**Kick-off: radio-controlled trench roller, 800 kg class**

Regional water utilities are tendering for a remote-controlled tandem padfoot vibrating roller. It compacts clay backfill over new pipes, so that nobody has to stand in the trench behind the machine. We plan on 200 a year.

What the tender and the sites ask:

- Operating mass 800 kg with oil and fuel. Vibrating force 20 kN, travel 4 km/h, slopes of 30%.
- It works in a trench 850 mm wide at any steering position, passes under struts 1,400 mm above the floor, and is lowered through openings 1,300 mm long.
- It compacts a strip at least 560 mm wide and turns on a 3 m radius, measured at the drums.
- Crews will drive it into struts. Full drive against one must not make it leak.
- An excavator lifts it at one point, with twice its weight allowed for. The hook takes bar up to 25 mm and needs a 55 mm opening. The machine must hang within 5 degrees of level.
- Four lashing points for a trailer, for links of 16 mm.
- Stop buttons on the machine and the transmitter, to ISO 13850. Loss of radio must also stop travel, vibration and engine.
- Parked on a 30% slope, it must hold with the engine off. A separate hand-worked lock is wanted too.
- Diesel, as the crews carry no other fuel. It lives in mud and rain.
- The utilities' own depots repair it, so bearings, seals and belts must be standard sizes.

Works cost should stay under EUR 9,500, since price carries most of the tender's points.

We are a mid-sized builder of site machinery with our own machining, painting, sheet and plate work, welding and assembly. Foundries, forges, moulders, gear cutters, tube benders and electronics firms are all within a day's drive.

---

### What the trench does to the machine

I take drums of 350 mm over the shell and 370 mm over the pads, so the lever to the ground is 0.185 m.

- Slope: 800 × 9.81 × sin 16.7° = 2,255 N, or 417 N m at the drums.
- Lift: 2 × 800 × 9.81 = 16 kN.
- Vibration: 20 kN from a shaft 60 mm behind the middle, so the rear drum takes 20 × (338 + 60)/676 = 11.8 kN and the front one 8.2. A drum standing on one end puts all of its share there.

### How it turns, shakes and drives

| Choice | Taken | Rejected, and why |
|---|---|---|
| Steering | Rigid frame; front drum in a yoke that swivels 15° each way | Skid steering with split drums: half-drums 318 mm apart can make a couple of about 1,250 N m at a friction of 1, but dragging two axles 676 mm apart sideways takes 2,650. A centre joint fills the 306 mm between the pads, so each half needs its own exciter; the cost aim rules that out |
| Exciter drive | Belt and electric clutch | Hydraulic motor: 11 N m at 440 rad/s is 4.8 kW; at 72% efficiency it would take the engine's whole 6.7 kW |
| Travel | A hydraulic motor inside each drum | Chains can't follow the steered drum. A motor outside the shell, 166 mm from flange to tail, would take the width at full lock past 850 mm |
| Pump | Beside the engine, on a belt | In line, it would compete with the clutch for the crank's one free end |

The engine is 647 mm tall from its feet to the air cleaner. That leaves 753 mm below it under a strut, so pump and oil tank stand beside it on the deck, not beneath.

### Holding a drum from inside

Each 635 mm drum has a 200 cm³ wheel motor on the far side. Its own bearings carry that end: at most 11.8 kN of vibration and 3.5 of weight (7.8 less the front drum's 4.3), of the 25 they allow. The near end runs on a 22208 bearing that floats 5 mm each way, because the welded supports can't be placed exactly. Each support bolts on with six M16 screws. Hub and motor seats are machined after welding, so both ends lie in line.

| Axis | Needs | Has |
|---|---|---|
| Each drum | 209 N m on the slope | 300 rated, 430 peak |
| One spring brake alone | 417 N m | 500 |
| Steering | About 680 N m: 4.3 kN on the drum × friction 1 × 0.635/4 | 1,010 at the weaker lock |
| Exciter | 11 N m, 17 peak | 15 from the engine, 17 at its peak; the clutch can pass 43 |

The steering cylinder is 40/20 at 70 bar on a 160 mm arm. The yoke turns on two 32012 tapered roller bearings. A post on it meets the frame at each lock, so the cylinder never bottoms.

### One exciter, 70 Hz

Two weights on one shaft give 0.103 kg m. At 4,200 rpm that is 0.103 × 440² = 20 kN. The shaft lies 60 mm behind the middle, because the front drum's corner swings back to 87 mm ahead of the middle. It runs in two 22309 bearings, splashed with oil.

The exciter takes 12.8 N m at the crank. The gear pumps take 0.8. The engine's 18 N m then leaves 4.4, just what a third of the pump's stroke takes at 110 bar, and the controller holds it there.

### Keeping the engine off the shaking frame

Engine, pump, tank and electrics stand on a deck hung on four rubber buffers. They sag 7 mm, which puts the deck's bounce near 6 Hz, far under 70. Stops limit it to 8 mm up or down. A sprung roller on the exciter belt takes up that movement.

In a lift, the pull runs from the loop through a 60 × 60 × 5 mast and the engine's plate to the deck, and through the deck's stops to the frame. With a straight pull the mast's foot sees at most 16,000 × (53 + 62)/16,800 + 15 = 125 MPa, of the 355 at which S355 yields.

Against a strut, both drums push with 2 × 430/0.185 = 4.6 kN. Two 20 mm webs under the tank carry this from its walls to the deck.

### Pieces at 200 a year

Cut plate and turned bar need no patterns or dies, and the seats would need machining on a casting too. The cost aim settles it.

| Family | Material | Process and what it asks |
|---|---|---|
| Frame, yoke, drum supports, discs | S355, mostly 10 to 25 mm | Laser-cut and welded; seats carry 1 mm to face off |
| Drum shells, 126 pads | S355, 10 mm | Rolled; pads cut and curved |
| Exciter and kingpin housings | S355 | Turned |
| Drum hubs, pulleys, layshaft | C45 | Turned; keyways broached or milled |
| Exciter shaft, kingpin, parking pin | 42CrMo4 | Shaft and kingpin turned, parking pin milled from bright bar; shaft and parking pin ground |
| Weights | S235 bright flat | Sawn and drilled |
| Tank walls, covers, belt guard | S235, 2 to 5 mm | Laser-cut, folded or rolled |
| Scrapers | S235, 6 mm | Laser-cut combs, folded; slots pass the pads |
| Lifting loop | S355 bar, 22 mm | Bent |
| Tank gasket; driver board | NBR; FR4 | Laser-cut; two-layer board |

Bought: diesel engine, pump, wheel motors with brakes, cylinder, valves, clutch, coupling, bearings, seals, belts, buffers, battery, radio set, tilt switch, lamps, hoses and fasteners.

### Hoses, leads and the stop chain

The drum hoses run inside the frame, with a slack loop between the drums for steering. They come down to each motor between two ribs, under a bolted 6 mm guard.

The machine's stop button takes the supply off every coil: the pump centres, the brakes close, the clutch opens and the fuel shuts. The radio's stop contacts, which loss of signal opens too, drop a relay that does the same without the controller.

A tilt switch on the control box's lid lies in series with those contacts, since a roller on its side would run on and could spill fuel on hot parts. It opens at 25°, above the slope's 16.7° and under the 28° at which the roller tips over its outer pads: the tangent is (252 − 17)/442. It waits half a second, so that a jolt doesn't trip it. The fuel cap seals, and a valve shuts its vent when the tank lies over. Switch and cap are to be tested.

### Building and mending it

1. Weld, machine and paint the frame, yoke, drums and supports.
2. Slide the exciter in from the far side; raise the yoke into its bearings; fit the drums.
3. Lower the deck with tank, pump and valve; add electrics, engine and layshaft.
4. Lay belts, hoses and leads; fit guards and covers.

The exciter shaft draws out through the seat of its bolted housing. The kingpin's nut is reached through an opening in the deck.

### Check against the brief

The model below doesn't yet have the lighter plates or the stronger drum supports; it can't be released without both.

| Target | Verdict |
|---|---|
| 800 kg | Missed by the sum: adding up the pieces, oil and fuel gives about 4% more. Some 32 kg, and whatever the stronger drum supports add, must come off the frame's plates, the deck and the drum discs, whose strength has to be worked out again; then to be weighed |
| 20 kN | Met at 3,600 rpm when standing. Not shown when travelling, as the engine has no torque in reserve: 16.8 kN if it sags to 3,300. To be measured, and the pump's stroke held lower if the speed drops |
| 4 km/h | Not shown with vibration off: 8 cm³ × 3,053 rpm gives 4.26 before leakage, so pump and motors may lose only 6%. Their leakage has to be worked out; if it is more, the drive pulley must grow. 1.3 km/h while vibrating |
| 30% slope, driving and parked | Met by calculation |
| 850 mm trench | Met: 734 straight, 766 at full lock |
| 1,400 mm struts | Met: 1,271 with the deck at its upper stop |
| 1,300 mm opening | Met: 1,148 |
| 560 mm strip | Met over the drum's shell, 635; the pads cover the middle 505 |
| 3 m turn | Met: 2.6 at the front drum's middle, 2.9 at its outer end |
| Strut push without leaks | To be tested |
| Lift at twice the weight | Mast met by calculation; whole path to be tested |
| Hook | Met: 22 mm bar, 66 mm opening |
| Hangs within 5° | 2.5° calculated; to be tested |
| Four lashings | Met: slots with 18 mm mouths; strength to be tested |
| Stops, ISO 13850; loss of radio | Provided; to be tested |
| Hand lock | Fitted; the slope puts 417/0.103 = 4,050 N on its 30 mm pin. But the drum may roll about 100 mm before a stop meets the pin, and must be inched on if a stop blocks it. Pin and stops have yet to be worked out for that knock |
| Diesel; standard bearings, seals, belts | Met |
| Mud and rain | Scrapers and a sealed control box fitted; to be tested |
| EUR 9,500 | Not costed; the single exciter, cut plate and turned bar serve it |

One weak spot can't stay. At 10 kN per drum, the drum supports' welds are estimated at 45 MPa of an allowable 48 on soil, still to be tested. The rear drum's 11.8 kN makes that 53, and the roller shouldn't vibrate for long on rock or concrete. A cracked support can drop its drum in a lift, so the supports need thicker plates and welds, to be worked out for the rear drum on hard ground.

A trade-off I accept: the operator steers by sight.

design.py (build123d, millimetres) builds the pieces and their assembly, and ends with product, the parts list, where each made piece names the folder of its shop programs. Its other words: bodies: what moves as one, the first standing still; joins: how the copies of a body hold; joints: a tree, each at 0 in the pose drawn; holds_by: the pair that keeps a setting, or hand, or load; stops: copies that meet at the end of a range; loops: pins that close a linkage; couples: gears, screws, belts and cables; followers: pushed along until they touch; rolls: how it runs on the floor; springs: their two ends; cables: drawn only; order: each copy with the way it comes from, and how far; show: about six seconds of the product at work; along: threaded on before the wire is fixed; beside: lies by the product; bends: pressed aside as the other moves; yearly: how many are made in a year; spec: the ratings, loads, sizes and flows of such a product; drives: what moves each axis. Part 1 of 5:

FILE: design.py
"""Remote-controlled tandem padfoot trench roller, 800 kg. The lamp end is -x; the drive side is +y."""
from math import acos, atan2, cos, degrees, hypot, radians, sin, tan

from build123d import *


NEAR, FAR = -1, 1
SIDES = (NEAR, FAR)
UP, DOWN, FRONT, REAR, LEFT, RIGHT = (0, 0, 1), (0, 0, -1), (-1, 0, 0), (1, 0, 0), (0, -1, 0), (0, 1, 0)
PITCH = {3: 0.5, 4: 0.7, 5: 0.8, 6: 1, 8: 1.25, 10: 1.5, 12: 1.75, 16: 2, 20: 2.5}
CLEAR = {3: 3.4, 4: 4.5, 5: 5.5, 6: 6.6, 8: 9, 10: 11, 12: 13.5, 16: 17.5}
KEYS = {20: (6, 6, 3.5), 24: (8, 7, 4), 25: (8, 7, 4), 30: (8, 7, 4), 35: (6, 6, 4.5)}  # DIN 6885: width, height, depth in the shaft; the 35 is a taper, taken at its large end
G_HALF, G_THREE_QUARTERS, G_PITCH = 20.96, 26.44, 1.814  # port threads, ISO 228
SAE_PILOT, SAE_BOLTS = 82.55, 106.4  # SAE A flange
SLIP, MILLED_SLIP, WELD_GAP, TIGHT = 0.04, 0.12, 0.3, 0.09  # off a spigot in a bored, a milled and a welded seat; on a pressed cap
SHAFT_GRIP, SEAT_GRIP, LIGHT_GRIP = 0.02, 0.03, 0.01  # pressed roller bearings: journal m6, seat N7; ball bearings: k5, K7

# Drums
DRUM_D, DRUM_W, SHELL_T = 350, 635, 10
PAD_H, PAD_W, PAD_ANGLE = 10, 25, 18
PAD_RINGS, RING_PITCH, PADS_A_RING, PAD_PHASE = 7, 80, 9, -7
RING_Y = [(k - PAD_RINGS // 2) * RING_PITCH for k in range(PAD_RINGS)]
AXLE_Z = DRUM_D / 2 + PAD_H
WHEELBASE = 676
FRONT_X, REAR_X = -WHEELBASE / 2, WHEELBASE / 2
AXLES = (FRONT_X, REAR_X)
DISC_T, DISC_BORE = 20, 100  # the discs slide into the open shell, which is drawn shut round them before its seam is welded
DISC_SKIM, DISC_SEAT = 1, 164  # both hub seats are faced and bored in line, in the welded drum
DISC_VENTS = 3, 280  # count and pitch circle: they vent the drum while it is welded, and clamp it for boring
DISC_FACE = {NEAR: 190, FAR: 88}  # the far disc lies deeper, to make room for the motor
HUB_D, HUB_T, HUB_PCD, HUB_BOLTS = 160, 16, 130, 6
DRIVE_HUB_PILOT, PULLER_PCD, HUB_WASHER = 22, 76, (50, 6)
# The wheel motor carries its end of the drum on its own tapered roller bearings: at most 11.8 kN of vibration and 3.5 of weight, of the 25 that they allow at the hub
MOTOR_SHAFT, MOTOR_TAPER, MOTOR_CONE, MOTOR_THREAD = 35, 1 / 10, 36, (20, 1.5, 34)  # thread: diameter, pitch, length
MOTOR_PILOT, MOTOR_PCD, MOTOR_FLANGE, MOTOR_NOSE, MOTOR_BODY = 125, 160, (140, 18), (100, 63), (110, 153)
DRUM_FLOAT, STUB_OVER = 5, 3  # machined faces and the motor place the drum within 1; the idler bearing floats so far each way, for its own support's welds
DRUM_BEARING, DRUM_SEAL, DRUM_BEARING_Z = (40, 80, 23), (40, 80, 10), 10  # 22208
IDLER_PILOT, IDLER_NOSE = 12, (95, 48)  # the hub's nose carries the bearing close behind the hanger: its diameter, and its face over the disc
STOP_LUG, STOP_LUGS = (40, 35, 20), 6  # parking stops

# Drum supports, measured from the axle: x along the machine, y up, z outward
SUPPORT_Z, SUPPORT_T, SUPPORT_SKIM = 329, 20, 1  # the seat is faced after welding, square to the hanger's bore
SUPPORT_IN, SUPPORT_OUT = SUPPORT_Z - SUPPORT_SKIM, SUPPORT_Z - SUPPORT_SKIM + SUPPORT_T
SUPPORT_HALF, SUPPORT_TOP, SUPPORT_FOOT = 152, 266, 103
SUPPORT_HOLES = [(s * x, y) for s in SIDES for x, y in ((130, 246), (130, 178), (92, 207))]
SUPPORT_HEAD = 33.6  # ISO 10642 M16
END_T, END_FOOT, END_ARC, PACKING_T = 24, 156, 190, 20
END_SKIM = 1  # each pair of end plates is faced to its width after welding
SEAT_FOOT = END_FOOT - 2
HANGER_R, HANGER_T, HANGER_TOP = 65, 20, 145
HANGER_Z, MOTOR_HANGER_R, HANGER_SKIM = {NEAR: 250, FAR: 170}, 98, 1  # the far hanger carries the motor on its inner face, which is faced after welding
MOTOR_Z, MOTOR_GUSSET_FOOT = HANGER_Z[FAR] + HANGER_SKIM, 72
HANGER_CLAMPS = [(s * 32, 120) for s in SIDES]  # tooling holes, behind the support plate
BRIDGE_T, BRIDGE_HALF, GUSSET_T, GUSSET_X, GUSSET_TOE = 15, 62, 20, 52, 15
# A motor's three hoses rise between two ribs under a bolted guard, turn inboard over the drum, and leave through a beam
HOSE_R, HOSE_PITCH, HOSE_LEVEL, HOSE_PASS_Z, HOSE_CLAMP = 70, 24, 220, 161, (76, 30, 28)  # compact hose SAE 100R17: least bend radius 65 for the 16, 50 for the 12, 40 for the 10
HOSE_CLAMP_Y, RISER_Z = HOSE_LEVEL - HOSE_R - HOSE_CLAMP[1] / 2, SUPPORT_OUT + HOSE_CLAMP[2] / 2
HOSE_LANES, HOSE_CLAMP_SCREWS, HOSE_CLAMP_SINK = {"A": (-HOSE_PITCH, 16), "brake": (0, 10), "B": (HOSE_PITCH, 16)}, 22, 7  # lane: x, diameter
HOSE_WAY, HOSE_WAY_TOP, HOSE_WEB, BANJO_WINDOW, BEAM_WINDOW = 76, HOSE_LEVEL + 14, (112, 166), (90, -36, 40), (84, 36)
MOTOR_SUPPORT_HALF, MOTOR_SUPPORT_FOOT = 88, -56
CHEEK_X, CHEEK_T, CHEEK_FOOT, CHEEK_TOPS = 70, 10, -42, (46, 120)  # a cheek each side of the motor boxes its support in, which then gives 0.4 under 10 kN; tops at the hanger and at the plate
SKID, SKID_X, SKID_ENDS = (32, 20), 58, (-44, 250)  # height and thickness, place and ends of the ribs that stiffen a motor support
HOSE_GUARD_T, HOSE_GUARD_R, HOSE_GUARD_SCREWS, HOSE_GUARD_HEAD = 6, 8, (0, 206), 17.92  # ISO 10642 M8
STUB_D, STUB_COLLAR, STUB_COLLAR_T = 50, 64, 6
GREASE_HOLE, GREASE_WAY, GREASE_STEP = 7, 12, -10  # core of the M8 x 1 nipple thread; the way on from it

# Parking pin: the lever turns it, and a greased helical groove draws it in between the drum's stops
LOCK_Y, LOCK_D, LOCK_TIP, LOCK_LENGTH = SUPPORT_FOOT, 30, 233, 115
LOCK_ARCH, LOCK_ARCH_RISE = 30, 9
LOCK_STROKE, LOCK_TURN, LOCK_PLAY = 20, 80, 0.08
LOCK_PITCH = LOCK_STROKE * 360 / LOCK_TURN
SLEEVE_D, SLEEVE_SPIGOT, SLEEVE_LENGTH, SLEEVE_NOSE = 50, 42, 37, 38
GUIDE_Z, GUIDE_BALL, GUIDE_PLAY, GROOVE_DEPTH = 281, 8, 0.1, 2.5
DETENT_Z, DETENT_BALL, DIMPLE_DEPTH = 297, 6, 1.3
HANDLE_Z, HANDLE_ANGLE, HANDLE_D, HANDLE_LENGTH, KNOB_D = 335, 35, 10, 80, 25

# Comb scrapers, measured from the axle: x toward the scraper, y up
SCRAPER_T, SCRAPER_R = 6, 8
SCRAPER_CORNER, SCRAPER_LONG, SCRAPER_SHORT, SCRAPER_RISE = (180, 123), 81, 55, 12  # the teeth of both legs stand 4 off the shell
COMB_SLOT, COMB_DEPTH = 36, (33, 23)  # 5.5 each side of a pad, which its welding jig places within 1 of the drive hub's seat
SCRAPER_BOLT_Y, BRACKET_AT = 99, 240
SCRAPER_SET = (8, 14)  # the slots take the comb so far toward the drum, for wear, and so far away from it
BRACKET_W, BRACKET_T, BRACKET_R = 56, 8, 10
BRACKET_TOP, BRACKET_STEP, BRACKET_FOOT, BRACKET_HOLE_Y, BRACKET_HOLES = 228, 162, 77, 205, 30
LOW_SCRAPER_TURN = -37  # the rear drum's front scraper hangs under the frame
HOLDER_W, HOLDER_T, HOLDER_ENDS = 50, 10, (-24, 77)

# Frame
FRAME_HALF, SIDE_T = 285, 20
FRAME_IN = FRAME_HALF - SIDE_T
FRAME_NOSE, FRAME_TAIL, FRAME_TOP, FRAME_EDGE = -580, 545, 570, 465
LOBE_FRONT, LOBE_KNEE, LOBE_FOOT, LOBE_TOES, DRUM_ARCH = -66, 295, 181, (20, 98), 205
HOOK_IN, HOOK_Z, HOOK_SLOT, HOOK_MOUTH = 42, 517, (70, 26), 18
BEAM_T, BEAM_FACE, BEAM_FOOT = 20, 122, 178  # face and foot from the axle
REAR_BEAM_TOP, EAR_W, EAR_AT = FRAME_EDGE, 40, 150
MIDDLE_BEAM_X, MIDDLE_BEAM_Z = -15, (400, 545)
MOUNT_X, MOUNT_Z, MOUNT_D, MOUNT_L, MOUNT_ACCESS = (-383, 412), 513, 70, 50, 42
MOUNT_SAG = 7  # the deck's weight and the belt's pull, 2.9 kN, shear the four buffers of 100 N/mm; the deck floats from there
SEAT_D, SEAT_T, LIMITER_R = 80, 10, 12
LIMITER_W, LIMITER_BOLTS, LIMITER_BOLT_Z, LIMITER_GAP, LIMITER_REACH = 52, 30, 552, 8, 45
TRAVEL_STOP_AT, TRAVEL_STOP_D, TRAVEL_NECK, TRAVEL_HOLE, TRAVEL_WASHER_T = (-220, -15), 56, 24, 40, 8

# Steering
STEER_RANGE = 15
YOKE_TOP, YOKE_T = AXLE_Z + SUPPORT_TOP, 15
YOKE_HALF = SUPPORT_Z - END_T
KING_BEARING, KING_SEAL, KING_BEARING_Z = (60, 95, 23), (70, 95, 10), (476, 533)  # 32012
KING_FLANGE_D, KING_FLANGE_T, KING_PCD, KING_TOP = 150, 15, 115, 571
KING_NUT, KING_WASHER_T, KING_SLOT = (80, 11), 1.5, (8, 27.25, 24)  # KM 12 and MB 12; width, floor and length of the slot for the washer's tab
KING_HOUSING_D, KING_HOUSING_FOOT = 200, 462
KING_SPIGOT, KING_HOUSING_TOP, KING_HOUSING_PCD, KING_BOLTS = 124, 559, 160, 6  # the nut stands out of the housing, for a spanner
KING_CAP, KING_CAP_T, KING_CAP_SCREWS, KING_OPENING = (120, 21), 6, (4, 109, 45), 126  # the cap comes out through the opening in the deck
KING_GREASE_Z, KING_GREASE_ANGLE = 509, 135  # the grease enters between the bearings
KING_PLATE_Z, KING_PLATE_T, KING_PLATE_X, MOUNT_NOTCH = 520, 25, (-550, -190), 110
POST_ARM, POST_D, TONGUE_T, TONGUE_W = 178, 70, 20, 100
STEER_ARM, CYLINDER_LENGTH, CYLINDER_Z, EYE_W = 160, 288, 490, 24
CYLINDER_PIN, PIN_PLAY, PIN_ACCESS = (20, 40, 16, 22, 30, 14), 0.5, 36  # ISO 7379: shoulder, thread and head, each by diameter and length
PIN_D, PIN_BOSS, PIN_SPIGOT, PIN_BOSS_TOP = CYLINDER_PIN[0], 48, 36, CYLINDER_Z - EYE_W / 2 - YOKE_TOP

# Exciter: 2 weights, 0.103 kg m, 20 kN at 4200 rpm. They dip into 0.3 L of oil and splash it to both bearings
EXCITER_X, EXCITER_Z = 60, 305
BOSS_D, BOSS_PROUD, CAP_D, CAP_T = 124, 6, 108, 4
EXCITER_BEARING, EXCITER_SEAL, EXCITER_SPAN = (45, 100, 36), (40, 62, 10), 235  # 22309: the shaft bows 0.13 degrees at them, of the 1.5 that they allow
EXCITER_ABUTMENT, EXCITER_CLIP = (88, 6), (94, 103, 2.5)  # snap ring SB 100
EXCITER_JOURNAL = EXCITER_BEARING[0] - 0.01  # g6: the load turns with the shaft, so the outer rings are the tight ones
EXCITER_TUBE, EXCITER_FLOAT = (139.7, 6), 1
O_RING, O_RING_Z, O_RING_GROOVE, O_RING_LEAD = (118, 3.55), 273, (118.4, 4.8), 1.5  # squeezed 21%
EXCITER_FLANGE_D, EXCITER_FLANGE_T, EXCITER_PCD, EXCITER_BOLTS = 180, 12, 160, 6
EXCITER_SHAFT_D, EXCITER_END_D, EXCITER_SHOULDER = 55, 30, 302
WEIGHT, WEIGHT_SEAT, WEIGHT_AT, WEIGHT_SCREWS, WEIGHT_SINK = (64, 30, 108), 20, 165, 56, (20, 12)
WEIGHT_FLAT = WEIGHT[2] + 0.4
END_WASHER = (38, 4)

# Deck and drive
DECK_Z, DECK_T, DECK_HALF, DECK_X = 600, 10, 248, (-545, 526)
RIB_H, RIB_T, LUG_T = 25, 10, 10
LUG_Y = FRAME_IN - SEAT_T - MOUNT_L
ENGINE_PLATE_T, ENGINE_FOOT_T, CRANK_HEIGHT = 15, 15, 145
SHIM, SHIM_SEAT = (35, 2), (38, 1)  # shim packs on milled seats set the crank level with the layshaft, within 0.05
ENGINE_BASE = DECK_Z + ENGINE_PLATE_T - SHIM_SEAT[1] + SHIM[1]
CRANK_X, CRANK_Z, CRANK_D = 100, ENGINE_BASE + CRANK_HEIGHT, 25
ENGINE_BOLTS = [(CRANK_X + s * 122, y) for s in SIDES for y in (-112, 25)]
PLATE_BOLTS = [(240, -222), (282, -60), (-58, -45), (-58, 28), (-132, 96), (32, 96)]
PLATE_WING = ((-146, 50), (52, 136))  # x and y of the engine plate's wing under the lifting mast, clear of the pump stand's travel
PUMP_X, PUMP_FACE, PUMP_SHAFT = -290, 125, 20
STAND_HALF, STAND_T, STAND_FOOT, STAND_GUSSET, STAND_GUSSET_X = 70, 15, (252, 76), (54, 90, 10), 57
STAND_FOOT_T, STAND_SKIM = 11, 1  # the foot is faced after welding, and the upright is bored from that face
STAND_BOLTS, STAND_SLOT = [(s * 95, y) for s in SIDES for y in (-10, -46)], 32  # the slots slacken and set the pump belt, and line up the coupling
STAND_DOWELS, DOWEL = [(s * 112, -28) for s in SIDES], (8, 20)  # the layshaft's stand is dowelled to the deck once it is lined up
LAY_FACE = DECK_HALF - STAND_T
LAY_BEARING, LAY_BEARING_Y, LAY_D, LAY_START, LAY_FLANGE = (25, 52, 15), (188, 247), 24, 122, (130, 12)  # 6205
LAY_NOSE = LAY_BEARING_Y[1] + LAY_BEARING[2]
COUPLING_START, COUPLING_D, PTO_END, COIL_PCD = 74, 55, 104, 68  # the pump belt passes between the shaft ends
SPA_WIDTH, SPA_ANGLE, SPA_LAND, SPA_DEPTH, RIM_W = 11, 38, 2.8, 11, 20  # SPA groove, ISO 4183
BELT_BACK, BELT_HIGH = 2.5, 10  # SPA belt: its back over the datum line, and its height
DRIVE_PULLEY, PUMP_PULLEY, CLUTCH_PULLEY, EXCITER_PULLEY = 106, 125, 140, 120  # datum diameters
PULLEY_HUB, PULLEY_HUB_L = 50, 16
PUMP_BELT_Y, EXCITER_BELT_Y, SHAFT_END = 162, 318, 332
BELT_SPAN = hypot(CRANK_X - EXCITER_X, CRANK_Z - EXCITER_Z)
BELT_LEAN = degrees(atan2(CRANK_X - EXCITER_X, CRANK_Z - EXCITER_Z))
# On the belt line, seen from the drive side: x toward the front, y from the exciter up to the clutch
# A spring holds the jockey roller on the back of the slack strand. Its swing takes up 23 of belt each way: the deck's float, the belt's tolerance and its stretch
JOCKEY_PIVOT, JOCKEY_ARM, JOCKEY_SWING, JOCKEY_RANGE = (-70, 170), 130, 15, 28
JOCKEY_D, JOCKEY_POST, JOCKEY_SPIGOT, JOCKEY_BEARING = 100, 14, 18, (12, 32, 10)  # 6201
JOCKEY_ARM_W, JOCKEY_ARM_T, JOCKEY_ARM_Z, JOCKEY_STOP_AT, JOCKEY_STOP_D = 44, 10, 7, 25, 18
JOCKEY_PIN, JOCKEY_PLAY, JOCKEY_HUB, JOCKEY_BUSH, JOCKEY_FLANGE = (12, 30, 10, 16, 18, 9), 0.2, (26, 32), (18, 12), (24, 3)
SPRING_WIRE, SPRING_D, SPRING_COILS, SPRING_FREE, SPRING_FITTED = 2.5, 18, 24.25, 90, 128  # 170 N, for about 95 N in the slack strand
SPRING_AT, SPRING_EYE, SPRING_EYE_X, ANCHOR_D = 55, 6, 15, 6
SPRING_START, SPRING_Z = SPRING_EYE_X - 0.7, JOCKEY_ARM_Z + JOCKEY_ARM_T / 2
# The belt guard is a welded pan that shuts on the side plate, and above that round a back plate
GUARD_T, GUARD_FACE_T, GUARD_BACK_T, GUARD_GAP, GUARD_SEAM, GUARD_POST_L = 2, 3, 5, 2, 1, 75
GUARD_POSTS, BACK_POSTS, GUARD_STUDS = [(-88, 85), (84, 110)], [(-106, 247), (88, 247)], [(80, BELT_SPAN + 66), (-70, BELT_SPAN + 66)]
GUARD_ROUNDS = [(0, 0, 95), *[(x, y, 32) for x, y in GUARD_STUDS], (JOCKEY_PIVOT[0], JOCKEY_PIVOT[1] + JOCKEY_ARM, 57)]
GUARD_BACK_FOOT, GUARD_CLUTCH_HOLE, GUARD_STUD_D, BACK_POST_L = 235, 165, 16, GUARD_POST_L - GUARD_BACK_T
GUARD_FACE = FRAME_HALF + GUARD_POST_L
# The deck rolls on its buffers, so its cover stands clear of the guard, and a hood on the cover keeps fingers out of that gap
GUARD_ROOM, GUARD_HOOD_GAP, GUARD_HOOD_W = 17, 20, 70
# Cover over the pump belt, with a wall that runs on through the pump cover and a hood over the coupling
DRIVE_COVER_X, DRIVE_COVER_Y, DRIVE_COVER_Z, DRIVE_COVER_LIP = (-174, 230), (143, FRAME_HALF - GUARD_ROOM), (614, 856), 52
DRIVE_COVER_FOOT, DRIVE_COVER_BOLTS, COUPLING_SLOT, CLUTCH_SLOT, PUMP_SLOT = 30, [(-395, 162), (246, 185), (246, 220)], 70, 140, 64
WALL_FRONT, WALL_HEM, COUPLING_HOOD, COUPLING_HOOD_Y, COUPLING_HOOD_HEM = -418, 606, 46, 58, 618
DIVIDER_AT, DIVIDER_BOLTS, DIVIDER_INLETS, DIVIDER_HOLE = (-112, 17), 50, 36, 30
DIVIDER, DIVIDER_PITCH, BRAKE_INLET, BRAKE_HOLE = (100, 44), 34, (-38, -24), 24
VALVE_AT, VALVE_BOLTS, STEER_HOSE_HOLE, STEER_HOSE_SLOT = (-240, -150), 84, (-175, -150), (64, 40)
RELAY_AT, RELAY_SCREWS = (215, 100), 56
FILTER_AT, FILTER_HEAD_Z, FILTER_BOLTS, FILTER_POST = (-325, -215), 835, (-210, -180), (60, 275, 8)
CLIP_X, CLIP_Y, HARNESS_D, CLIP_REACH = (-22, 62, 115), -232, 13, 16
LEAD_CLIPS, LEAD_D = [(-190, -82), (-395, -82)], 5  # on the lamp's lead
SPLITTER_AT, SPLITTER_SCREWS, SPLITTER_PITCH, SPLITTER_TOP, PLUG = (-112, -220), 48, 24, 28, (15, 42)  # M12 sockets and plugs, IEC 61076-2-101
SPLITTER_PORTS, SPLITTER_L = [((k - 1.5) * SPLITTER_PITCH, s * SPLITTER_PITCH / 2) for s in SIDES for k in range(4)], 108  # the last is spare

# Lifting loop: it stands across the machine between the fuel tank and the cylinder head, within 3 degrees of plumb over the centre of mass
LOOP_Y, LOOP_D, LOOP_R, LOOP_TOP, LOOP_SPLAY = 30, 22, 44, 1204, 20
LOOP_CENTRE_Z = LOOP_TOP - LOOP_D / 2 - LOOP_R
MAST, MAST_WALL, MAST_R, MAST_AT, MAST_TOP, MAST_CAP_T = 60, 5, 10, (-56, 92), 1052, 3
LOOP_ARM_T, LOOP_ARM_Z, LOOP_ARM_TIP, LOOP_END_Z = 12, (975, 1055), -99, 990  # both legs are lap-welded to the arm
LOOP_FOOT, LOOP_FOOT_BOLTS = (130, 72, 15), (100, 44)
LOOP_X, LOOP_BASE = MAST_AT[0] + MAST / 2 + LOOP_ARM_T + LOOP_D / 2, DECK_Z + ENGINE_PLATE_T + LOOP_FOOT[2]
MASS_CENTRE = (-32, 17, 442)

# Housings
SHEET_T, SHEET_R = 3, 3
BODY_HALF, BODY_TOP = 280, 913
NOSE_X, NOSE_FLAT, NOSE_CORNER_X, NOSE_R = -596, 140, -570, 24
TANK_BACK, TANK_FOOT, TANK_TOP_T = -425, 680, 5
SKIRT_FOOT, SKIRT_STEP, SKIRT_HALF = 545, 581, 254
TANK_WEB_Y, TANK_WEB_T, TANK_BOLT_X = 218, 20, (-528, -442)  # two webs under the floor take a push on the nose straight from the tank's walls
TANK_BOLTS = [(x, s * TANK_WEB_Y) for x in TANK_BOLT_X for s in SIDES]
TANK_PORTS = {"return": (105, 855), "drain": (-150, 812)}  # y, z in the back; both lie under the oil
# Both pumps draw 11 L/min through a 19 bore hose and two swept elbows: 0.65 m/s in the hose, and 0.1 bar in all at 0 C
PUMP_INLET, SUCTION_PORT, SUCTION_BORE, SUCTION_ELBOW = (-55, -40, -35), (42, 16, 36), 17, (32, 42)  # port: outside, length, spigot; elbow: rise, leg
SUCTION_AT = (-160, CRANK_Z + PUMP_INLET[2])  # the hose is long enough to follow the pump along its slots
SIGHT_AT, DRAIN_AT, DRAIN_NOTCH = (-490, 880), (-558, 174), 50  # x, z in the far wall; x, y in the floor, ahead of the drum
PORT_D, PORT_L, PORT_SPIGOT = 36, 14, 30
FILLER_X, FILLER_D, FILLER_T, FILLER_HOLE, FILLER_PCD, FILLER_SCREWS, GASKET_T, BREATHER_THREAD = -512, 140, 5, 100, 122, 8, 2, 30
FILLER_RING_T, GASKET_SQUEEZE = 20, 0.4
LAMP_Z, LAMP_BEZEL, LAMP_WINDOW = 620, (144, 88), (122, 72)
LAMP_SCREWS = [(s * 67, t * 20) for s in SIDES for t in SIDES]
COVER_X, COVER_R, COVER_BOLTS, COVER_BOLT_Z = (-423, -176), 6, (-374, -204), 625
WINDOW = [(-403, 878, 14), (-349, 852, 8), (-349, 812, 8), (-403, 782, 14)]
HATCH, HATCH_AT = (180, 250), (-318, 75)
WELD_NUT_HOLE = 7  # DIN 929 M5
HATCH_SCREWS = [(x, s * (HATCH[1] / 2 - 10)) for x in (-78, 20, 50, 78) for s in SIDES]
VENT, VENT_PITCH, VENT_COUNT, VENT_AT = (44, 10), (54, 24), (4, 7), (-300, -165)
RAIL, RAIL_T, RAIL_LENGTH = 50, 8, 220
RAIL_BOLTS = COVER_BOLTS[1] - COVER_BOLTS[0]
BEACON_Y, BEACON_TILT, BEACON_KNEE_X, BEACON_SEAT = 62, 56, -126, 33
REAR_BOX_X, HOOD_STEP_X, HOOD_SKIRT = (355, 531), 460, 583
REAR_FLANGE, REAR_FLANGE_BOLTS = 30, (-170, 0, 170)
HAND_HOLE, HAND_HOLE_AT = (80, 90), (-98, 815)
DOOR, DOOR_Z, DOOR_LAP = (500, 284), 756, 16
DOOR_SCREWS = [(x * (DOOR[0] / 2 - 8), s * (DOOR[1] / 2 - 8)) for x in (-1, 0, 1) for s in SIDES]
AERIAL_AT = (478, 18)
SWITCHES, SWITCH_HOLE = {"stop": (494, 176), "key": (420, 245), "isolator": (490, 245)}, 22.5  # x, y in the top, in reach from above and behind

# Battery and controls
BATTERY, BATTERY_AT, CLAMP_RODS, CLAMP_T = (129, 197, 205), (442, -102), 149, 5
CHOCK_W, CHOCK_T, CHOCK_REACH = 10, 6, 30
BOX, BOX_AT, BOX_LID, BOX_WALL = (200, 140, 52), (105, 815), 10, 3
BOX_FEET = [(s * 70, t * 40) for s in SIDES for t in SIDES]
BOX_CORNERS = [(s * 92, t * 62) for s in SIDES for t in SIDES]
BOX_STAND_X, BOX_STAND_T, BOX_STAND_FOOT, BUFFER_L = 370, 4, 80, 15
BOX_STAND_HALF, BOX_STAND_TOP, BOX_GUSSET_Y, BOX_GUSSET_NECK = 90, BOX_AT[1] + 60 - DECK_Z, 84, (10, 135)
BOX_STAND_BOLTS = [(BOX_STAND_X + x, BOX_AT[0] + s * 68) for x in (24, 66) for s in SIDES]
GLANDS, GLAND_Z = {"trunk": -62, "earth": -33, "engine": -8, "clutch": 17, "radio": 42, "supply": 67}, 19
LEAD_SLOT, LEAD_SLOT_AT = (130, 44), (BOX_AT[0], 660)
BOARD, BOARD_T, BOARD_Z = (170, 100), 1.6, 12
BOARD_HOLES = [(x, s * 45) for x in (-80, 7, 80) for s in SIDES]
RECEIVER_SCREWS = 120
TILT_AT, TILT_SCREWS = (-25, -53), 50  # on the lid, under the receiver

TRANSMITTER_AT = (-585, 545)


# ---------------------------------------------------------------- sketches that many pieces use

def ring(count, pcd, start=0):
    return [(pcd / 2 * cos(radians(start + 360 * k / count)), pcd / 2 * sin(radians(start + 360 * k / count))) for k in range(count)]


def outline(*corners, ease=fillet):
    """A polygon; a third number rounds that corner."""
    area = sum(a[0] * b[1] - b[0] * a[1] for a, b in zip(corners, corners[1:] + corners[:1]))
    with BuildSketch() as s:
        Polygon(*[c[:2] for c in (corners if area > 0 else corners[::-1])], align=None)
        for x, y, size in (c for c in corners if len(c) > 2):
            ease(s.vertices().sort_by_distance((x, y, 0))[0], size)
    return s.sketch


def mirrored(*half):
    """Corners on the +x side, and their images on the other."""
    return [*half, *[(-c[0], *c[1:]) for c in half[::-1]]]


def section(*corners):
    """Half section of a turned piece about z, from (diameter, z); a third number chamfers that corner."""
    return Plane.XZ * outline(*[(c[0] / 2, *c[1:]) for c in corners], ease=chamfer)


def strip(points, t, radius):
    """Section of folded sheet: the points run along one face, the metal lies to their left."""
    points = [Vector(p) for p in points]
    radii = radius if isinstance(radius, list) else [radius] * len(points)
    normals = [(b - a).normalized().rotate(Axis.Z, 90) for a, b in zip(points, points[1:])]
    face, back = [], []
    for k, p in enumerate(points):
        before, after = normals[max(k - 1, 0)], normals[min(k, len(normals) - 1)]
        q, turn = p + (before + after) * (t / (1 + before.dot(after))), before.cross(after).Z
        bend = abs(turn) > 1e-9
        face.append((p.X, p.Y, radii[k - 1] + t * (turn > 0)) if bend else (p.X, p.Y))
        back.append((q.X, q.Y, radii[k - 1] + t * (turn < 0)) if bend else (q.X, q.Y))
    return outline(*face, *back[::-1])


def wrap(*wheels):
    """The closed line round circles (x, y, radius), taken anticlockwise; one with a negative radius lies outside it."""
    rim = lambda w, a: (w[0] + w[2] * cos(a), w[1] + w[2] * sin(a))
    pairs = list(zip(wheels, wheels[1:] + wheels[:1]))
    normals = [atan2(b[1] - a[1], b[0] - a[0]) - acos((a[2] - b[2]) / hypot(b[0] - a[0], b[1] - a[1])) for a, b in pairs]
    edges = []
    for (a, b), leave, turn in zip(pairs, normals, normals[1:] + normals[:1]):
        middle = leave + (turn - leave) % radians(360 if b[2] > 0 else -360) / 2
        edges += [Edge.make_line(rim(a, leave), rim(b, leave)), Edge.make_three_point_arc(rim(b, leave), rim(b, middle), rim(b, turn))]
    return Wire(edges)


def blind_thread(d, depth):
    """Section of a blind tapped hole under z = 0, with its core hole and the drill's point."""
    core, floor = d - PITCH[d], depth + 2 * PITCH[d]
    return section((0, 0), (d, 0), (d, -depth), (core, -depth), (core, -floor), (0, -floor - core / 2 / tan(radians(70))))


def tapped(d, depth):
    with BuildPart() as p:
        revolve(blind_thread(d, depth), Axis.Z)
    return p.part


def keyway(shaft):
    """Section of a hub's keyway, toward +x."""
    width, height, depth = KEYS[shaft]
    top = shaft / 2 + height - depth + 0.3
    return outline((0, -width / 2), (top, -width / 2), (top, width / 2), (0, width / 2))


def keyseat(shaft, z, length):
    """Floor of a keyseat on the +x side of a shaft along z."""
    width, _, depth = KEYS[shaft]
    with BuildSketch(Plane((shaft / 2 - depth, 0, z), x_dir=UP, z_dir=REAR)) as s:
        SlotOverall(length, width)
    return s.sketch


def vee(datum, z=0):
    """Corners of a pulley's rim with its SPA groove, for a section that runs toward +z."""
    slope, top, root = tan(radians(SPA_ANGLE / 2)), datum + 2 * SPA_LAND, datum - 2 * SPA_DEPTH
    wide, narrow = SPA_WIDTH / 2 + SPA_LAND * slope, SPA_WIDTH / 2 - SPA_DEPTH * slope
    return [(top, z - RIM_W / 2, 0.5), (top, z - wide), (root, z - narrow), (root, z + narrow), (top, z + wide), (top, z + RIM_W / 2, 0.5)]


BASE = (Align.CENTER, Align.CENTER, Align.MIN)
HUNG = (Align.CENTER, Align.CENTER, Align.MAX)
CUT = Mode.SUBTRACT


# ---------------------------------------------------------------- drums

def make_drum_shell():
    with BuildPart() as p:
        with BuildSketch():
            Circle(DRUM_D / 2)
            Circle(DRUM_D / 2 - SHELL_T, mode=CUT)
        extrude(amount=DRUM_W / 2, both=True)
    return p.part


def make_pad():
    with BuildPart() as p:
        with BuildSketch():
            Circle(DRUM_D / 2 + PAD_H)
            Circle(DRUM_D / 2, mode=CUT)
            half = DRUM_D * tan(radians(PAD_ANGLE / 2))
            Polygon((0, 0), (DRUM_D, -half), (DRUM_D, half), align=None, mode=Mode.INTERSECT)
        extrude(amount=PAD_W)
    return p.part


def make_drum_disc():
    with BuildPart() as p:
        Cylinder((DRUM_D - WELD_GAP) / 2 - SHELL_T, DISC_T, align=BASE)
        with Locations((0, 0, DISC_T)):
            CounterBoreHole(DISC_BORE / 2, DISC_SEAT / 2, DISC_SKIM)
        with Locations(*ring(*DISC_VENTS, 30)):
            Hole(CLEAR[6] / 2)
        with Locations(*ring(HUB_BOLTS, HUB_PCD, 30)):
            Hole(12 / 2)
    return p.part


def make_parking_stop():
    with BuildPart() as p:
        radial, high, thick = STOP_LUG
        extrude(outline(*mirrored((radial / 2, 0), (radial / 2, high, 5))), thick)
    return p.part


def make_drive_hub():
    """It sits on the motor's 1:10 taper; the two blind holes take a puller, through the idler hub's seat."""
    with BuildPart() as p:
        pilot, small = DISC_BORE - SLIP, MOTOR_SHAFT - MOTOR_TAPER * (HUB_T + DRIVE_HUB_PILOT)
        revolve(section((small, -DRIVE_HUB_PILOT), (pilot, -DRIVE_HUB_PILOT, 1), (pilot, 0), (HUB_D, 0, 1), (HUB_D, HUB_T, 1), (MOTOR_SHAFT, HUB_T)), Axis.Z)
        extrude(keyway(MOTOR_SHAFT), DRIVE_HUB_PILOT, both=True, mode=CUT)
        with Locations(*ring(HUB_BOLTS, HUB_PCD, 30)):
            Hole(CLEAR[12] / 2)
        with Locations(*[Location((x, y, -DRIVE_HUB_PILOT), (180, 0, 0)) for x, y in ring(2, PULLER_PCD, 90)]):
            add(tapped(10, 20), mode=CUT)
    return p.part


def make_hub_washer():
    with BuildPart() as p:
        Cylinder(HUB_WASHER[0] / 2, HUB_WASHER[1], align=BASE)
        Hole((MOTOR_THREAD[0] + 1) / 2)
    return p.part


IDLER_POCKET = DRUM_BEARING_Z - STUB_OVER - DRUM_FLOAT - 1


def make_idler_hub():
    with BuildPart() as p:
        pilot, bore, seat = DISC_BORE - SLIP, DRUM_BEARING[1] - SEAT_GRIP, DRUM_BEARING_Z
        clip = seat + DRUM_BEARING[2]  # groove for DIN 472 80 x 2.5
        nose, face = IDLER_NOSE
        revolve(section((0, -IDLER_PILOT), (pilot, -IDLER_PILOT, 1), (pilot, 0), (HUB_D, 0, 1), (HUB_D, HUB_T, 1), (nose, HUB_T), (nose, face, 1), (bore, face, 1),
                        (bore, clip + 2.65), (83.5, clip + 2.65), (83.5, clip), (bore, clip), (bore, seat), (70, seat), (70, IDLER_POCKET), (0, IDLER_POCKET)), Axis.Z)
        with Locations(*ring(HUB_BOLTS, HUB_PCD, 30)):
            Hole(CLEAR[12] / 2)
    return p.part


def make_stub_axle():
    """z = 0 lies on the hanger's inner face. Bearing and seal float on one journal, and the grease way runs right through."""
    with BuildPart() as p:
        tip = DISC_FACE[NEAR] + DRUM_BEARING_Z - STUB_OVER - HANGER_Z[NEAR]
        journal = DRUM_BEARING[0] - 0.01
        revolve(section((GREASE_WAY, tip), (journal, tip, 1), (journal, -STUB_COLLAR_T), (STUB_COLLAR, -STUB_COLLAR_T, 1), (STUB_COLLAR, 0),
                        (STUB_D - SLIP, 0), (STUB_D - SLIP, HANGER_T, 0.5), (8, HANGER_T), (8, HANGER_T - 10), (GREASE_HOLE, HANGER_T - 10),
                        (GREASE_HOLE, GREASE_STEP + 1), (GREASE_WAY, GREASE_STEP)), Axis.Z)
    return p.part


# ---------------------------------------------------------------- drum supports and parking pin

def make_support_plate(foot=((117, SUPPORT_FOOT, 6),), arch=None):
    """foot: the corners of its lower edge; arch: width and top of a cut-out there."""
    with BuildPart() as p:
        with BuildSketch():
            add(outline(*mirrored(*foot, (122, 132, 10), (SUPPORT_HALF, 158, 10), (SUPPORT_HALF, SUPPORT_TOP, 15))))
            if arch:
                SlotOverall(2 * arch[1], arch[0], rotation=90, mode=CUT)
        extrude(amount=SUPPORT_T)
        with Locations((0, SEAT_FOOT)):
            Box(2 * SUPPORT_HALF, SUPPORT_TOP, SUPPORT_SKIM, align=(Align.CENTER, Align.MIN, Align.MIN), mode=CUT)
        with Locations(*[(x, y, SUPPORT_T) for x, y in SUPPORT_HOLES]):
            CounterSinkHole(CLEAR[16] / 2, SUPPORT_HEAD / 2, counter_sink_angle=90)
    return p.part


def make_lock_support_plate():
    return make_support_plate(arch=(2 * LOCK_ARCH, LOCK_Y + LOCK_ARCH_RISE + LOCK_ARCH))


def hose_way(foot):
    """The opening through which a motor's hoses turn inboard."""
    return outline(*mirrored((HOSE_WAY / 2, foot, 12), (HOSE_WAY / 2, HOSE_WAY_TOP, 12)))


def make_motor_support_plate():
    """A socket reaches the motor's banjo bolts through its lower window, and the hoses turn inboard through the upper one."""
    with BuildPart() as p:
        add(make_support_plate(((MOTOR_SUPPORT_HALF, MOTOR_SUPPORT_FOOT, 15), (MOTOR_SUPPORT_HALF, MOTOR_GUSSET_FOOT - 10, 30))))
        with BuildSketch():
            wide, foot, top = BANJO_WINDOW
            add(outline(*mirrored((wide / 2, foot, 12), (wide / 2, top, 12), (HOSE_WAY / 2, top + 20, 12), (HOSE_WAY / 2, HOSE_WEB[0], 12))))
            add(hose_way(HOSE_WEB[1]))
        extrude(amount=SUPPORT_T, mode=CUT)
        with Locations(*[(s * HOSE_CLAMP_SCREWS / 2, HOSE_CLAMP_Y, SUPPORT_T) for s in SIDES]):
            add(tapped(6, 12), mode=CUT)
    return p.part


def make_support_rib():
    """x = 0 on the motor support plate's outer face."""
    with BuildPart() as p:
        (high, thick), (foot, top) = SKID, SKID_ENDS
        extrude(outline((0, foot), (high, foot, HOSE_GUARD_R + 2), (high, top, HOSE_GUARD_R + 2), (0, top)), thick)
        with Locations(*[Location((high, y, thick / 2), (0, 90, 0)) for y in HOSE_GUARD_SCREWS]):
            add(tapped(8, 16), mode=CUT)
    return p.part


HOSE_GUARD_HOLES = [(s * SKID_X, y) for s in SIDES for y in HOSE_GUARD_SCREWS]


def make_hose_guard():
    """It lies on the ribs, and its ends are folded in to the plate; z = 0 on that plate's outer face."""
    with BuildPart() as p:
        high, foot, top = SKID[0], SKID_ENDS[0] - 1, SKID_ENDS[1] + 1
        extrude(Plane((0, 0, 0), x_dir=UP, z_dir=FRONT) * strip([(1, top), (high, top), (high, foot), (1, foot)], HOSE_GUARD_T, HOSE_GUARD_R), SKID_X + SKID[1] / 2, both=True)
        with Locations(*[(x, y, high + HOSE_GUARD_T) for x, y in HOSE_GUARD_HOLES]):
            CounterSinkHole(CLEAR[8] / 2, HOSE_GUARD_HEAD / 2, HOSE_GUARD_T, counter_sink_angle=90)
    return p.part


def end_outline():
    with BuildSketch() as s:
        add(outline(*mirrored((SUPPORT_HALF, END_FOOT, 8), (SUPPORT_HALF, SUPPORT_TOP, 15))))
        Circle(END_ARC, mode=CUT)
        add(hose_way(0), mode=CUT)
    return s.sketch


def make_end_plate():
    with BuildPart() as p:
        extrude(end_outline(), END_T)
        with Locations(*SUPPORT_HOLES):
            Hole(16 / 2)
    return p.part


def make_packing_plate():
    with BuildPart() as p:
        extrude(end_outline(), PACKING_T)
    return p.part


def hanger_outline():
    """Round at the axle, widest over it, and cut back at the top to clear the shell."""
    with BuildSketch() as s:
        add(Face(wrap((0, 0, HANGER_R), (62, 85, 25), (BRIDGE_HALF - 4, HANGER_TOP - 4, 4), (4 - BRIDGE_HALF, HANGER_TOP - 4, 4), (-62, 85, 25))))
    return s.sketch


def make_idler_hanger(lock=False):
    with BuildPart() as p:
        extrude(hanger_outline(), HANGER_T)
        Hole(STUB_D / 2)
        with Locations(*HANGER_CLAMPS):
            Hole(CLEAR[6] / 2)
        if lock:
            with Locations((0, LOCK_Y)):
                Hole(SLEEVE_SPIGOT / 2)
    return p.part


def make_lock_hanger():
    return make_idler_hanger(lock=True)


def make_motor_hanger():
    """z = 0 on the motor's flange."""
    with BuildPart() as p:
        corner = (BRIDGE_HALF - 4, HANGER_TOP - 4, 4)
        extrude(Face(wrap((0, 0, MOTOR_HANGER_R), corner, (-corner[0], *corner[1:]))), HANGER_T - HANGER_SKIM, dir=UP)
        Hole(MOTOR_PILOT / 2)
        with Locations(*ring(4, MOTOR_PCD, 45)):
            Hole(12 / 2)
    return p.part


def reach(side):
    return SUPPORT_IN - HANGER_Z[side] - HANGER_T


def make_bridge(side):
    with BuildPart() as p:
        Box(2 * BRIDGE_HALF, reach(side), BRIDGE_T, align=(Align.CENTER, Align.MIN, Align.MIN))
    return p.part


def make_idler_bridge():
    return make_bridge(NEAR)


def make_motor_bridge():
    return make_bridge(FAR)


GUSSET_TOP = HANGER_TOP - BRIDGE_T


def make_idler_gusset():
    with BuildPart() as p:
        extrude(outline((0, GUSSET_TOE), (6, GUSSET_TOE), (reach(NEAR), SUPPORT_FOOT + 4), (reach(NEAR), GUSSET_TOP), (0, GUSSET_TOP)), GUSSET_T)
    return p.part


def make_motor_gusset():
    with BuildPart() as p:
        extrude(outline((0, MOTOR_GUSSET_FOOT), (reach(FAR), MOTOR_GUSSET_FOOT), (reach(FAR), GUSSET_TOP), (0, GUSSET_TOP)), GUSSET_T)
    return p.part


def make_motor_cheek():
    with BuildPart() as p:
        extrude(outline((0, CHEEK_FOOT), (reach(FAR), CHEEK_FOOT), (reach(FAR), CHEEK_TOPS[1]), (0, CHEEK_TOPS[0])), CHEEK_T)
    return p.part


def make_lock_sleeve():
    """z = 0 lies on the hanger's outer face. The guide screw and the plunger enter from below."""
    with BuildPart() as p:
        bore, spigot = LOCK_D, SLEEVE_SPIGOT - WELD_GAP
        revolve(section((bore, -SLEEVE_NOSE, 0.5), (spigot, -SLEEVE_NOSE, 1), (spigot, 0), (SLEEVE_D, 0, 0.5), (SLEEVE_D, SLEEVE_LENGTH, 1), (bore, SLEEVE_LENGTH, 0.5)), Axis.Z)
        for thread, z in ((12, GUIDE_Z), (10, DETENT_Z)):
            with Locations(Location((0, 0, z - HANGER_Z[NEAR] - HANGER_T), (90, 0, 0))):
                Cylinder(thread / 2, SLEEVE_D, align=BASE, mode=CUT)
    return p.part


LOCK_R = (LOCK_D - LOCK_PLAY) / 2


def lock_helix(z, depth):
    """The way that a fixed ball's centre takes over the pin, from out to in, for a cut of that depth."""
    return Edge.make_helix(LOCK_PITCH, LOCK_STROKE, LOCK_R - depth + GUIDE_BALL / 2, (0, 0, z - LOCK_TIP)).rotate(Axis.Z, -LOCK_TURN / 2)


def make_lock_pin():
    """z = 0 at the tip; the middle of the groove faces +x. Two dimples take the plunger's ball, and a set screw in the end holds the handle."""
    groove, dimples = lock_helix(GUIDE_Z, GROOVE_DEPTH), lock_helix(DETENT_Z, DIMPLE_DEPTH)
    with BuildPart() as p:
        revolve(section((0, 0), (2 * LOCK_R, 0, 2), (2 * LOCK_R, LOCK_LENGTH, 1), (0, LOCK_LENGTH)), Axis.Z)
        with BuildSketch(Plane(groove @ 0, z_dir=groove % 0)):
            Circle(GUIDE_BALL / 2 - 0.01)
        sweep(path=groove, is_frenet=True, mode=CUT)
        with Locations(*[way @ end for way in (groove, dimples) for end in (0, 1)]):
            Sphere(GUIDE_BALL / 2, mode=CUT)
        with Locations(Location((0, 0, HANDLE_Z - LOCK_TIP), (0, 0, HANDLE_ANGLE - LOCK_TURN / 2)) * Rotation(0, 90, 0)):
            Hole(HANDLE_D / 2)
        with Locations((0, 0, LOCK_LENGTH)):
            Hole(6 / 2, LOCK_TIP + LOCK_LENGTH - HANDLE_Z)
    return p.part


def make_lock_handle():
    with BuildPart() as p:
        spigot, end = HANDLE_D - LOCK_PLAY, 1 - LOCK_D
        revolve(section((0, end), (spigot, end, 0.8), (spigot, 0), (HANDLE_D, 2), (HANDLE_D, HANDLE_LENGTH), (6.2, HANDLE_LENGTH),
                        (6.2, HANDLE_LENGTH + 3), (8, HANDLE_LENGTH + 3), (8, HANDLE_LENGTH + 13, 0.8), (0, HANDLE_LENGTH + 13)), Axis.Z)
    return p.part

# ---------------------------------------------------------------- scrapers

def make_scraper():
    """A folded comb: the pads pass through the slots of both legs."""
    x, y = SCRAPER_CORNER
    with BuildPart() as p:
        tip = (x - SCRAPER_SHORT * cos(radians(SCRAPER_RISE)), y + SCRAPER_SHORT * sin(radians(SCRAPER_RISE)))
        extrude(strip([(x, y - SCRAPER_LONG), (x, y), tip], SCRAPER_T, SCRAPER_R), DRUM_W / 2, both=True)
        with Locations(*[(x, y - SCRAPER_LONG, z) for z in RING_Y]):
            Box(4 * SCRAPER_T, 2 * COMB_DEPTH[0], COMB_SLOT, mode=CUT)
        with Locations(*[Location((*tip, z), (0, 0, -SCRAPER_RISE)) for z in RING_Y]):
            Box(2 * COMB_DEPTH[1], 4 * SCRAPER_T, COMB_SLOT, mode=CUT)
        with Locations(*[Location((x, SCRAPER_BOLT_Y, s * BRACKET_AT), (0, 90, 0)) for s in SIDES]):
            Hole(CLEAR[10] / 2, 2 * SCRAPER_T)
    return p.part


def make_scraper_bracket():
    x = SCRAPER_CORNER[0]
    with BuildPart() as p:
        with BuildSketch():
            add(strip([(BEAM_FACE, BRACKET_TOP), (BEAM_FACE, BRACKET_STEP + 6), (x, BRACKET_STEP - 6), (x, BRACKET_FOOT)], BRACKET_T, BRACKET_R))
        extrude(amount=BRACKET_W / 2, both=True)
        ends = p.edges().filter_by(Axis.X).group_by(Axis.Y)
        fillet(ends[0] + ends[-1], 6)
        with Locations(*[Location((BEAM_FACE, BRACKET_HOLE_Y, s * BRACKET_HOLES / 2), (0, 90, 0)) for s in SIDES]):
            Hole(CLEAR[10] / 2, 2 * BRACKET_T)
        with BuildSketch(Plane.YZ.offset(x)):
            with Locations((SCRAPER_BOLT_Y + (SCRAPER_SET[1] - SCRAPER_SET[0]) / 2, 0)):
                SlotCenterToCenter(sum(SCRAPER_SET), CLEAR[10])
        extrude(amount=BRACKET_T, mode=CUT)
    return p.part


def make_scraper_holder():
    """About the scraper's bolt."""
    with BuildPart() as p:
        with BuildSketch():
            add(outline(*mirrored(*[(HOLDER_W / 2, end, 5) for end in HOLDER_ENDS])))
            with Locations((0, (SCRAPER_SET[1] - SCRAPER_SET[0]) / 2)):
                SlotCenterToCenter(sum(SCRAPER_SET), CLEAR[10], rotation=90, mode=CUT)
        extrude(amount=HOLDER_T)
    return p.part


# ---------------------------------------------------------------- frame

def on_belt_line(x, y):
    """Machine x, z of a place on the belt line."""
    a = radians(BELT_LEAN)
    return EXCITER_X - x * cos(a) + y * sin(a), EXCITER_Z + x * sin(a) + y * cos(a)


def on_jockey_arm(x, y, swing=JOCKEY_SWING):
    """Place on the belt line of a point of the jockey's arm."""
    a = radians(swing)
    return JOCKEY_PIVOT[0] + x * cos(a) + y * sin(a), JOCKEY_PIVOT[1] - x * sin(a) + y * cos(a)


JOCKEY_AT = on_jockey_arm(0, JOCKEY_ARM)
JOCKEY_STOPS = [on_jockey_arm(s * (JOCKEY_ARM_W + JOCKEY_STOP_D) / 2, JOCKEY_STOP_AT, swing) for s, swing in zip(SIDES, (0, JOCKEY_RANGE))]
SPRING_ANCHOR = on_jockey_arm(SPRING_START + SPRING_FITTED - (SPRING_WIRE + ANCHOR_D) / 2, SPRING_AT)


def make_side_plate(side):
    with BuildPart() as p:
        with BuildSketch():
            step, heel = FRAME_TAIL - 32, REAR_X + BEAM_FACE - 2
            add(outline((FRAME_NOSE, FRAME_TOP, 15), (FRAME_TAIL, FRAME_TOP, 12), (FRAME_TAIL, FRAME_EDGE, 12), (step, FRAME_EDGE, 5), (step, FRAME_EDGE - 40, 10),
                        (heel, FRAME_EDGE - 40, 5), (heel, 300), (200, 300), (LOBE_TOES[1], LOBE_FOOT, 15), (LOBE_TOES[0], LOBE_FOOT, 15),
                        (LOBE_FRONT, LOBE_KNEE, 20), (LOBE_FRONT, FRAME_EDGE, 20), (FRAME_NOSE, FRAME_EDGE, 15)))
            with Locations((REAR_X, AXLE_Z)):
                Circle(DRUM_ARCH, mode=CUT)
            for end, inward in ((FRAME_NOSE, 1), (FRAME_TAIL, -1)):  # lashing hooks
                with Locations((end + inward * HOOK_IN, HOOK_Z)):
                    SlotOverall(*HOOK_SLOT, rotation=90, mode=CUT)
                with Locations((end, HOOK_Z)):
                    Rectangle(2 * HOOK_IN, HOOK_MOUTH, mode=CUT)
            with Locations(*[(x, MOUNT_Z) for x in MOUNT_X]):
                Circle(MOUNT_ACCESS / 2, mode=CUT)
            if side == FAR:
                with Locations((REAR_X, AXLE_Z)):
                    add(hose_way(0), mode=CUT)
        extrude(amount=SIDE_T)
        with Locations(*[(MOUNT_X[1] + s * LIMITER_BOLTS / 2, LIMITER_BOLT_Z) for s in SIDES]):
            Hole(CLEAR[10] / 2)
        with Locations((EXCITER_X, EXCITER_Z)):
            Hole(BOSS_D / 2)
            if side == FAR:
                Cone(BOSS_D / 2 + O_RING_LEAD, BOSS_D / 2, O_RING_LEAD, align=BASE, mode=CUT)
                with Locations(*ring(EXCITER_BOLTS, EXCITER_PCD)):
                    Hole(10 / 2)
        if side == FAR:
            for thread, places in ((12, JOCKEY_STOPS), (10, [JOCKEY_PIVOT]), (8, [*GUARD_POSTS, *BACK_POSTS, SPRING_ANCHOR])):
                with Locations(*[on_belt_line(*place) for place in places]):
                    Hole(thread / 2)
    return p.part


def make_left_side_plate():
    return make_side_plate(NEAR)


def make_right_side_plate():
    return make_side_plate(FAR)


def make_kingpin_plate():
    """About the steering axis. The front notch stops the yoke; the side notches pass the deck's buffers, and the far one the rod eye's pin too."""
    with BuildPart() as p:
        with BuildSketch():
            front, back = (x - FRONT_X for x in KING_PLATE_X)
            add(outline((front + 50, -FRAME_IN), (back, -FRAME_IN), (back, FRAME_IN), (front + 50, FRAME_IN), (front, 150), (front, -150)))
            with Locations(*[(MOUNT_X[0] - FRONT_X, s * FRAME_IN) for s in SIDES]):
                RectangleRounded(MOUNT_NOTCH, 2 * (FRAME_IN - LUG_Y + 30), 15, mode=CUT)
            with Locations((0, (STEER_ARM + FRAME_IN) / 2)):
                SlotCenterToCenter(FRAME_IN - STEER_ARM, PIN_ACCESS, rotation=90, mode=CUT)
            swing = radians(STEER_RANGE)
            with Locations((-POST_ARM * cos(swing), 0)):
                RectangleRounded(POST_D + 14, POST_D + 2 * POST_ARM * sin(swing), 20, mode=CUT)
            with Locations((front, 0)):
                Rectangle(2 * (-POST_ARM * cos(swing) - front), POST_D + 2 * POST_ARM * sin(swing), mode=CUT)
        extrude(amount=KING_PLATE_T)
        Hole(KING_SPIGOT / 2)
        with Locations(*ring(KING_BOLTS, KING_HOUSING_PCD, 30)):
            Hole(CLEAR[12] / 2)
        with Locations((TRAVEL_STOP_AT[0] - FRONT_X, TRAVEL_STOP_AT[1])):
            Hole(12 / 2)
    return p.part


def make_beam(half, foot, top, brackets=True, hoses=False):
    with BuildPart() as p:
        with BuildSketch():
            add(outline(*mirrored((half, foot), (half, top))))
            if hoses:
                with Locations((HOSE_PASS_Z, AXLE_Z + HOSE_LEVEL)):
                    SlotOverall(*BEAM_WINDOW, mode=CUT)
        extrude(amount=BEAM_T)
        if brackets:
            with Locations(*[(s * BRACKET_AT + t * BRACKET_HOLES / 2, AXLE_Z + BRACKET_HOLE_Y) for s in SIDES for t in SIDES]):
                Hole(10 / 2)
    return p.part


def make_yoke_beam(hoses=False):
    return make_beam(YOKE_HALF, AXLE_Z + BEAM_FOOT, YOKE_TOP - YOKE_T, hoses=hoses)


def make_rear_yoke_beam():
    return make_yoke_beam(hoses=True)


def make_rear_beam():
    """Its two ears stop the rear of the deck in a hard landing."""
    with BuildPart() as p:
        add(make_beam(FRAME_IN, AXLE_Z + BEAM_FOOT, REAR_BEAM_TOP))
        with BuildSketch():
            with Locations(*[(s * EAR_AT, 0) for s in SIDES]):
                add(outline(*mirrored((EAR_W / 2 + 10, REAR_BEAM_TOP), (EAR_W / 2, DECK_Z - DECK_T - LIMITER_GAP, 6))))
        extrude(amount=BEAM_T)
    return p.part


def make_inner_beam():
    return make_beam(FRAME_IN, AXLE_Z + BEAM_FOOT, REAR_BEAM_TOP, brackets=False, hoses=True)


def make_middle_beam():
    return make_beam(FRAME_IN, *MIDDLE_BEAM_Z, brackets=False)


def make_cylinder_lug():
    with BuildPart() as p:
        root = MIDDLE_BEAM_X - FRONT_X - CYLINDER_LENGTH
        extrude(outline((root, -55), (root, 55), (-32, 32, 15), (-32, -32, 15)), YOKE_T)
        Hole(PIN_SPIGOT / 2)
    return p.part


def make_mount_seat():
    with BuildPart() as p:
        Cylinder(SEAT_D / 2, SEAT_T, align=BASE)
        Hole(CLEAR[12] / 2)
    return p.part


def make_limiter():
    """Seat of a rear buffer, about the buffer's axis; its lip hooks over the deck."""
    with BuildPart() as p:
        top = DECK_Z + LIMITER_GAP + SEAT_T - MOUNT_Z
        extrude(Plane.YZ * strip([(0, 0), (top, 0), (top, LIMITER_REACH)], SEAT_T, LIMITER_R), LIMITER_W / 2, both=True)
        Cylinder(MOUNT_D / 2 + 1, SEAT_T, align=BASE)
        Hole(CLEAR[12] / 2)
        with Locations(*[(s * LIMITER_BOLTS / 2, LIMITER_BOLT_Z - MOUNT_Z) for s in SIDES]):
            Hole(10 / 2, SEAT_T)
    return p.part


TRAVEL_STOP_FOOT = KING_PLATE_Z + KING_PLATE_T


def make_travel_stop():
    """The front of the deck floats between its shoulder and the washer on its neck."""
    with BuildPart() as p:
        shoulder, top = DECK_Z - DECK_T - LIMITER_GAP - TRAVEL_STOP_FOOT, DECK_Z + LIMITER_GAP - TRAVEL_STOP_FOOT
        revolve(section((CLEAR[12], 0), (TRAVEL_STOP_D, 0, 1), (TRAVEL_STOP_D, shoulder, 1), (TRAVEL_NECK, shoulder), (TRAVEL_NECK, top, 0.5), (CLEAR[12], top)), Axis.Z)
    return p.part


def make_travel_washer():
    with BuildPart() as p:
        Cylinder(TRAVEL_STOP_D / 2, TRAVEL_WASHER_T, align=BASE)
        Hole(CLEAR[12] / 2)
    return p.part


# ---------------------------------------------------------------- yoke and kingpin

def make_yoke_top():
    with BuildPart() as p:
        half = [(BEAM_FACE, YOKE_HALF), (-BEAM_FACE, YOKE_HALF), (-BEAM_FACE, 140, 20), (-POST_ARM - 30, 75, 10)]
        extrude(outline(*half, *[(c[0], -c[1], *c[2:]) for c in half[::-1]]), YOKE_T)
        Hole(KING_SEAL[0] / 2)
        with Locations(*ring(KING_BOLTS, KING_PCD)):
            Hole(12 / 2)
        with Locations((0, STEER_ARM)):
            Hole(PIN_SPIGOT / 2)
    return p.part


def make_stop_tongue():
    with BuildPart() as p:
        with BuildSketch():
            add(outline((-POST_ARM - 42, -TONGUE_W / 2, 15), (-70, -TONGUE_W / 2 - 15), (-70, TONGUE_W / 2 + 15), (-POST_ARM - 42, TONGUE_W / 2, 15)))
            Circle(KING_HOUSING_D / 2 + 4, mode=CUT)
        extrude(amount=TONGUE_T)
    return p.part


def make_stop_post():
    with BuildPart() as p:
        Cylinder(POST_D / 2, KING_PLATE_Z + KING_PLATE_T - YOKE_TOP - TONGUE_T, align=BASE)
    return p.part


def make_kingpin():
    with BuildPart() as p:
        under, land, journal = YOKE_TOP - YOKE_T, KING_SEAL[0] - SLIP, KING_BEARING[0] + SHAFT_GRIP
        nut = KING_BEARING_Z[1] + KING_BEARING[2]  # M60 x 2 above the relief
        revolve(section((0, under - KING_FLANGE_T), (KING_FLANGE_D, under - KING_FLANGE_T, 1), (KING_FLANGE_D, under, 1), (land, under), (land, KING_BEARING_Z[0], 1),
                        (journal, KING_BEARING_Z[0]), (journal, nut - 3), (57, nut - 3), (57, nut + 1), (60, nut + 1), (60, KING_TOP, 1.5), (0, KING_TOP)), Axis.Z)
        with BuildSketch(Plane((KING_SLOT[1], 0, KING_TOP + KING_SLOT[0] / 2 - KING_SLOT[2] / 2), x_dir=UP, z_dir=REAR)):
            SlotOverall(KING_SLOT[2], KING_SLOT[0])
        extrude(amount=10, mode=CUT)
        with Locations(*[(x, y, under) for x, y in ring(KING_BOLTS, KING_PCD)]):
            Hole(CLEAR[12] / 2)
    return p.part


KING_GREASE = Rot(0, 0, KING_GREASE_ANGLE) * Location((KING_HOUSING_D / 2, 0, KING_GREASE_Z), (0, 90, 0))
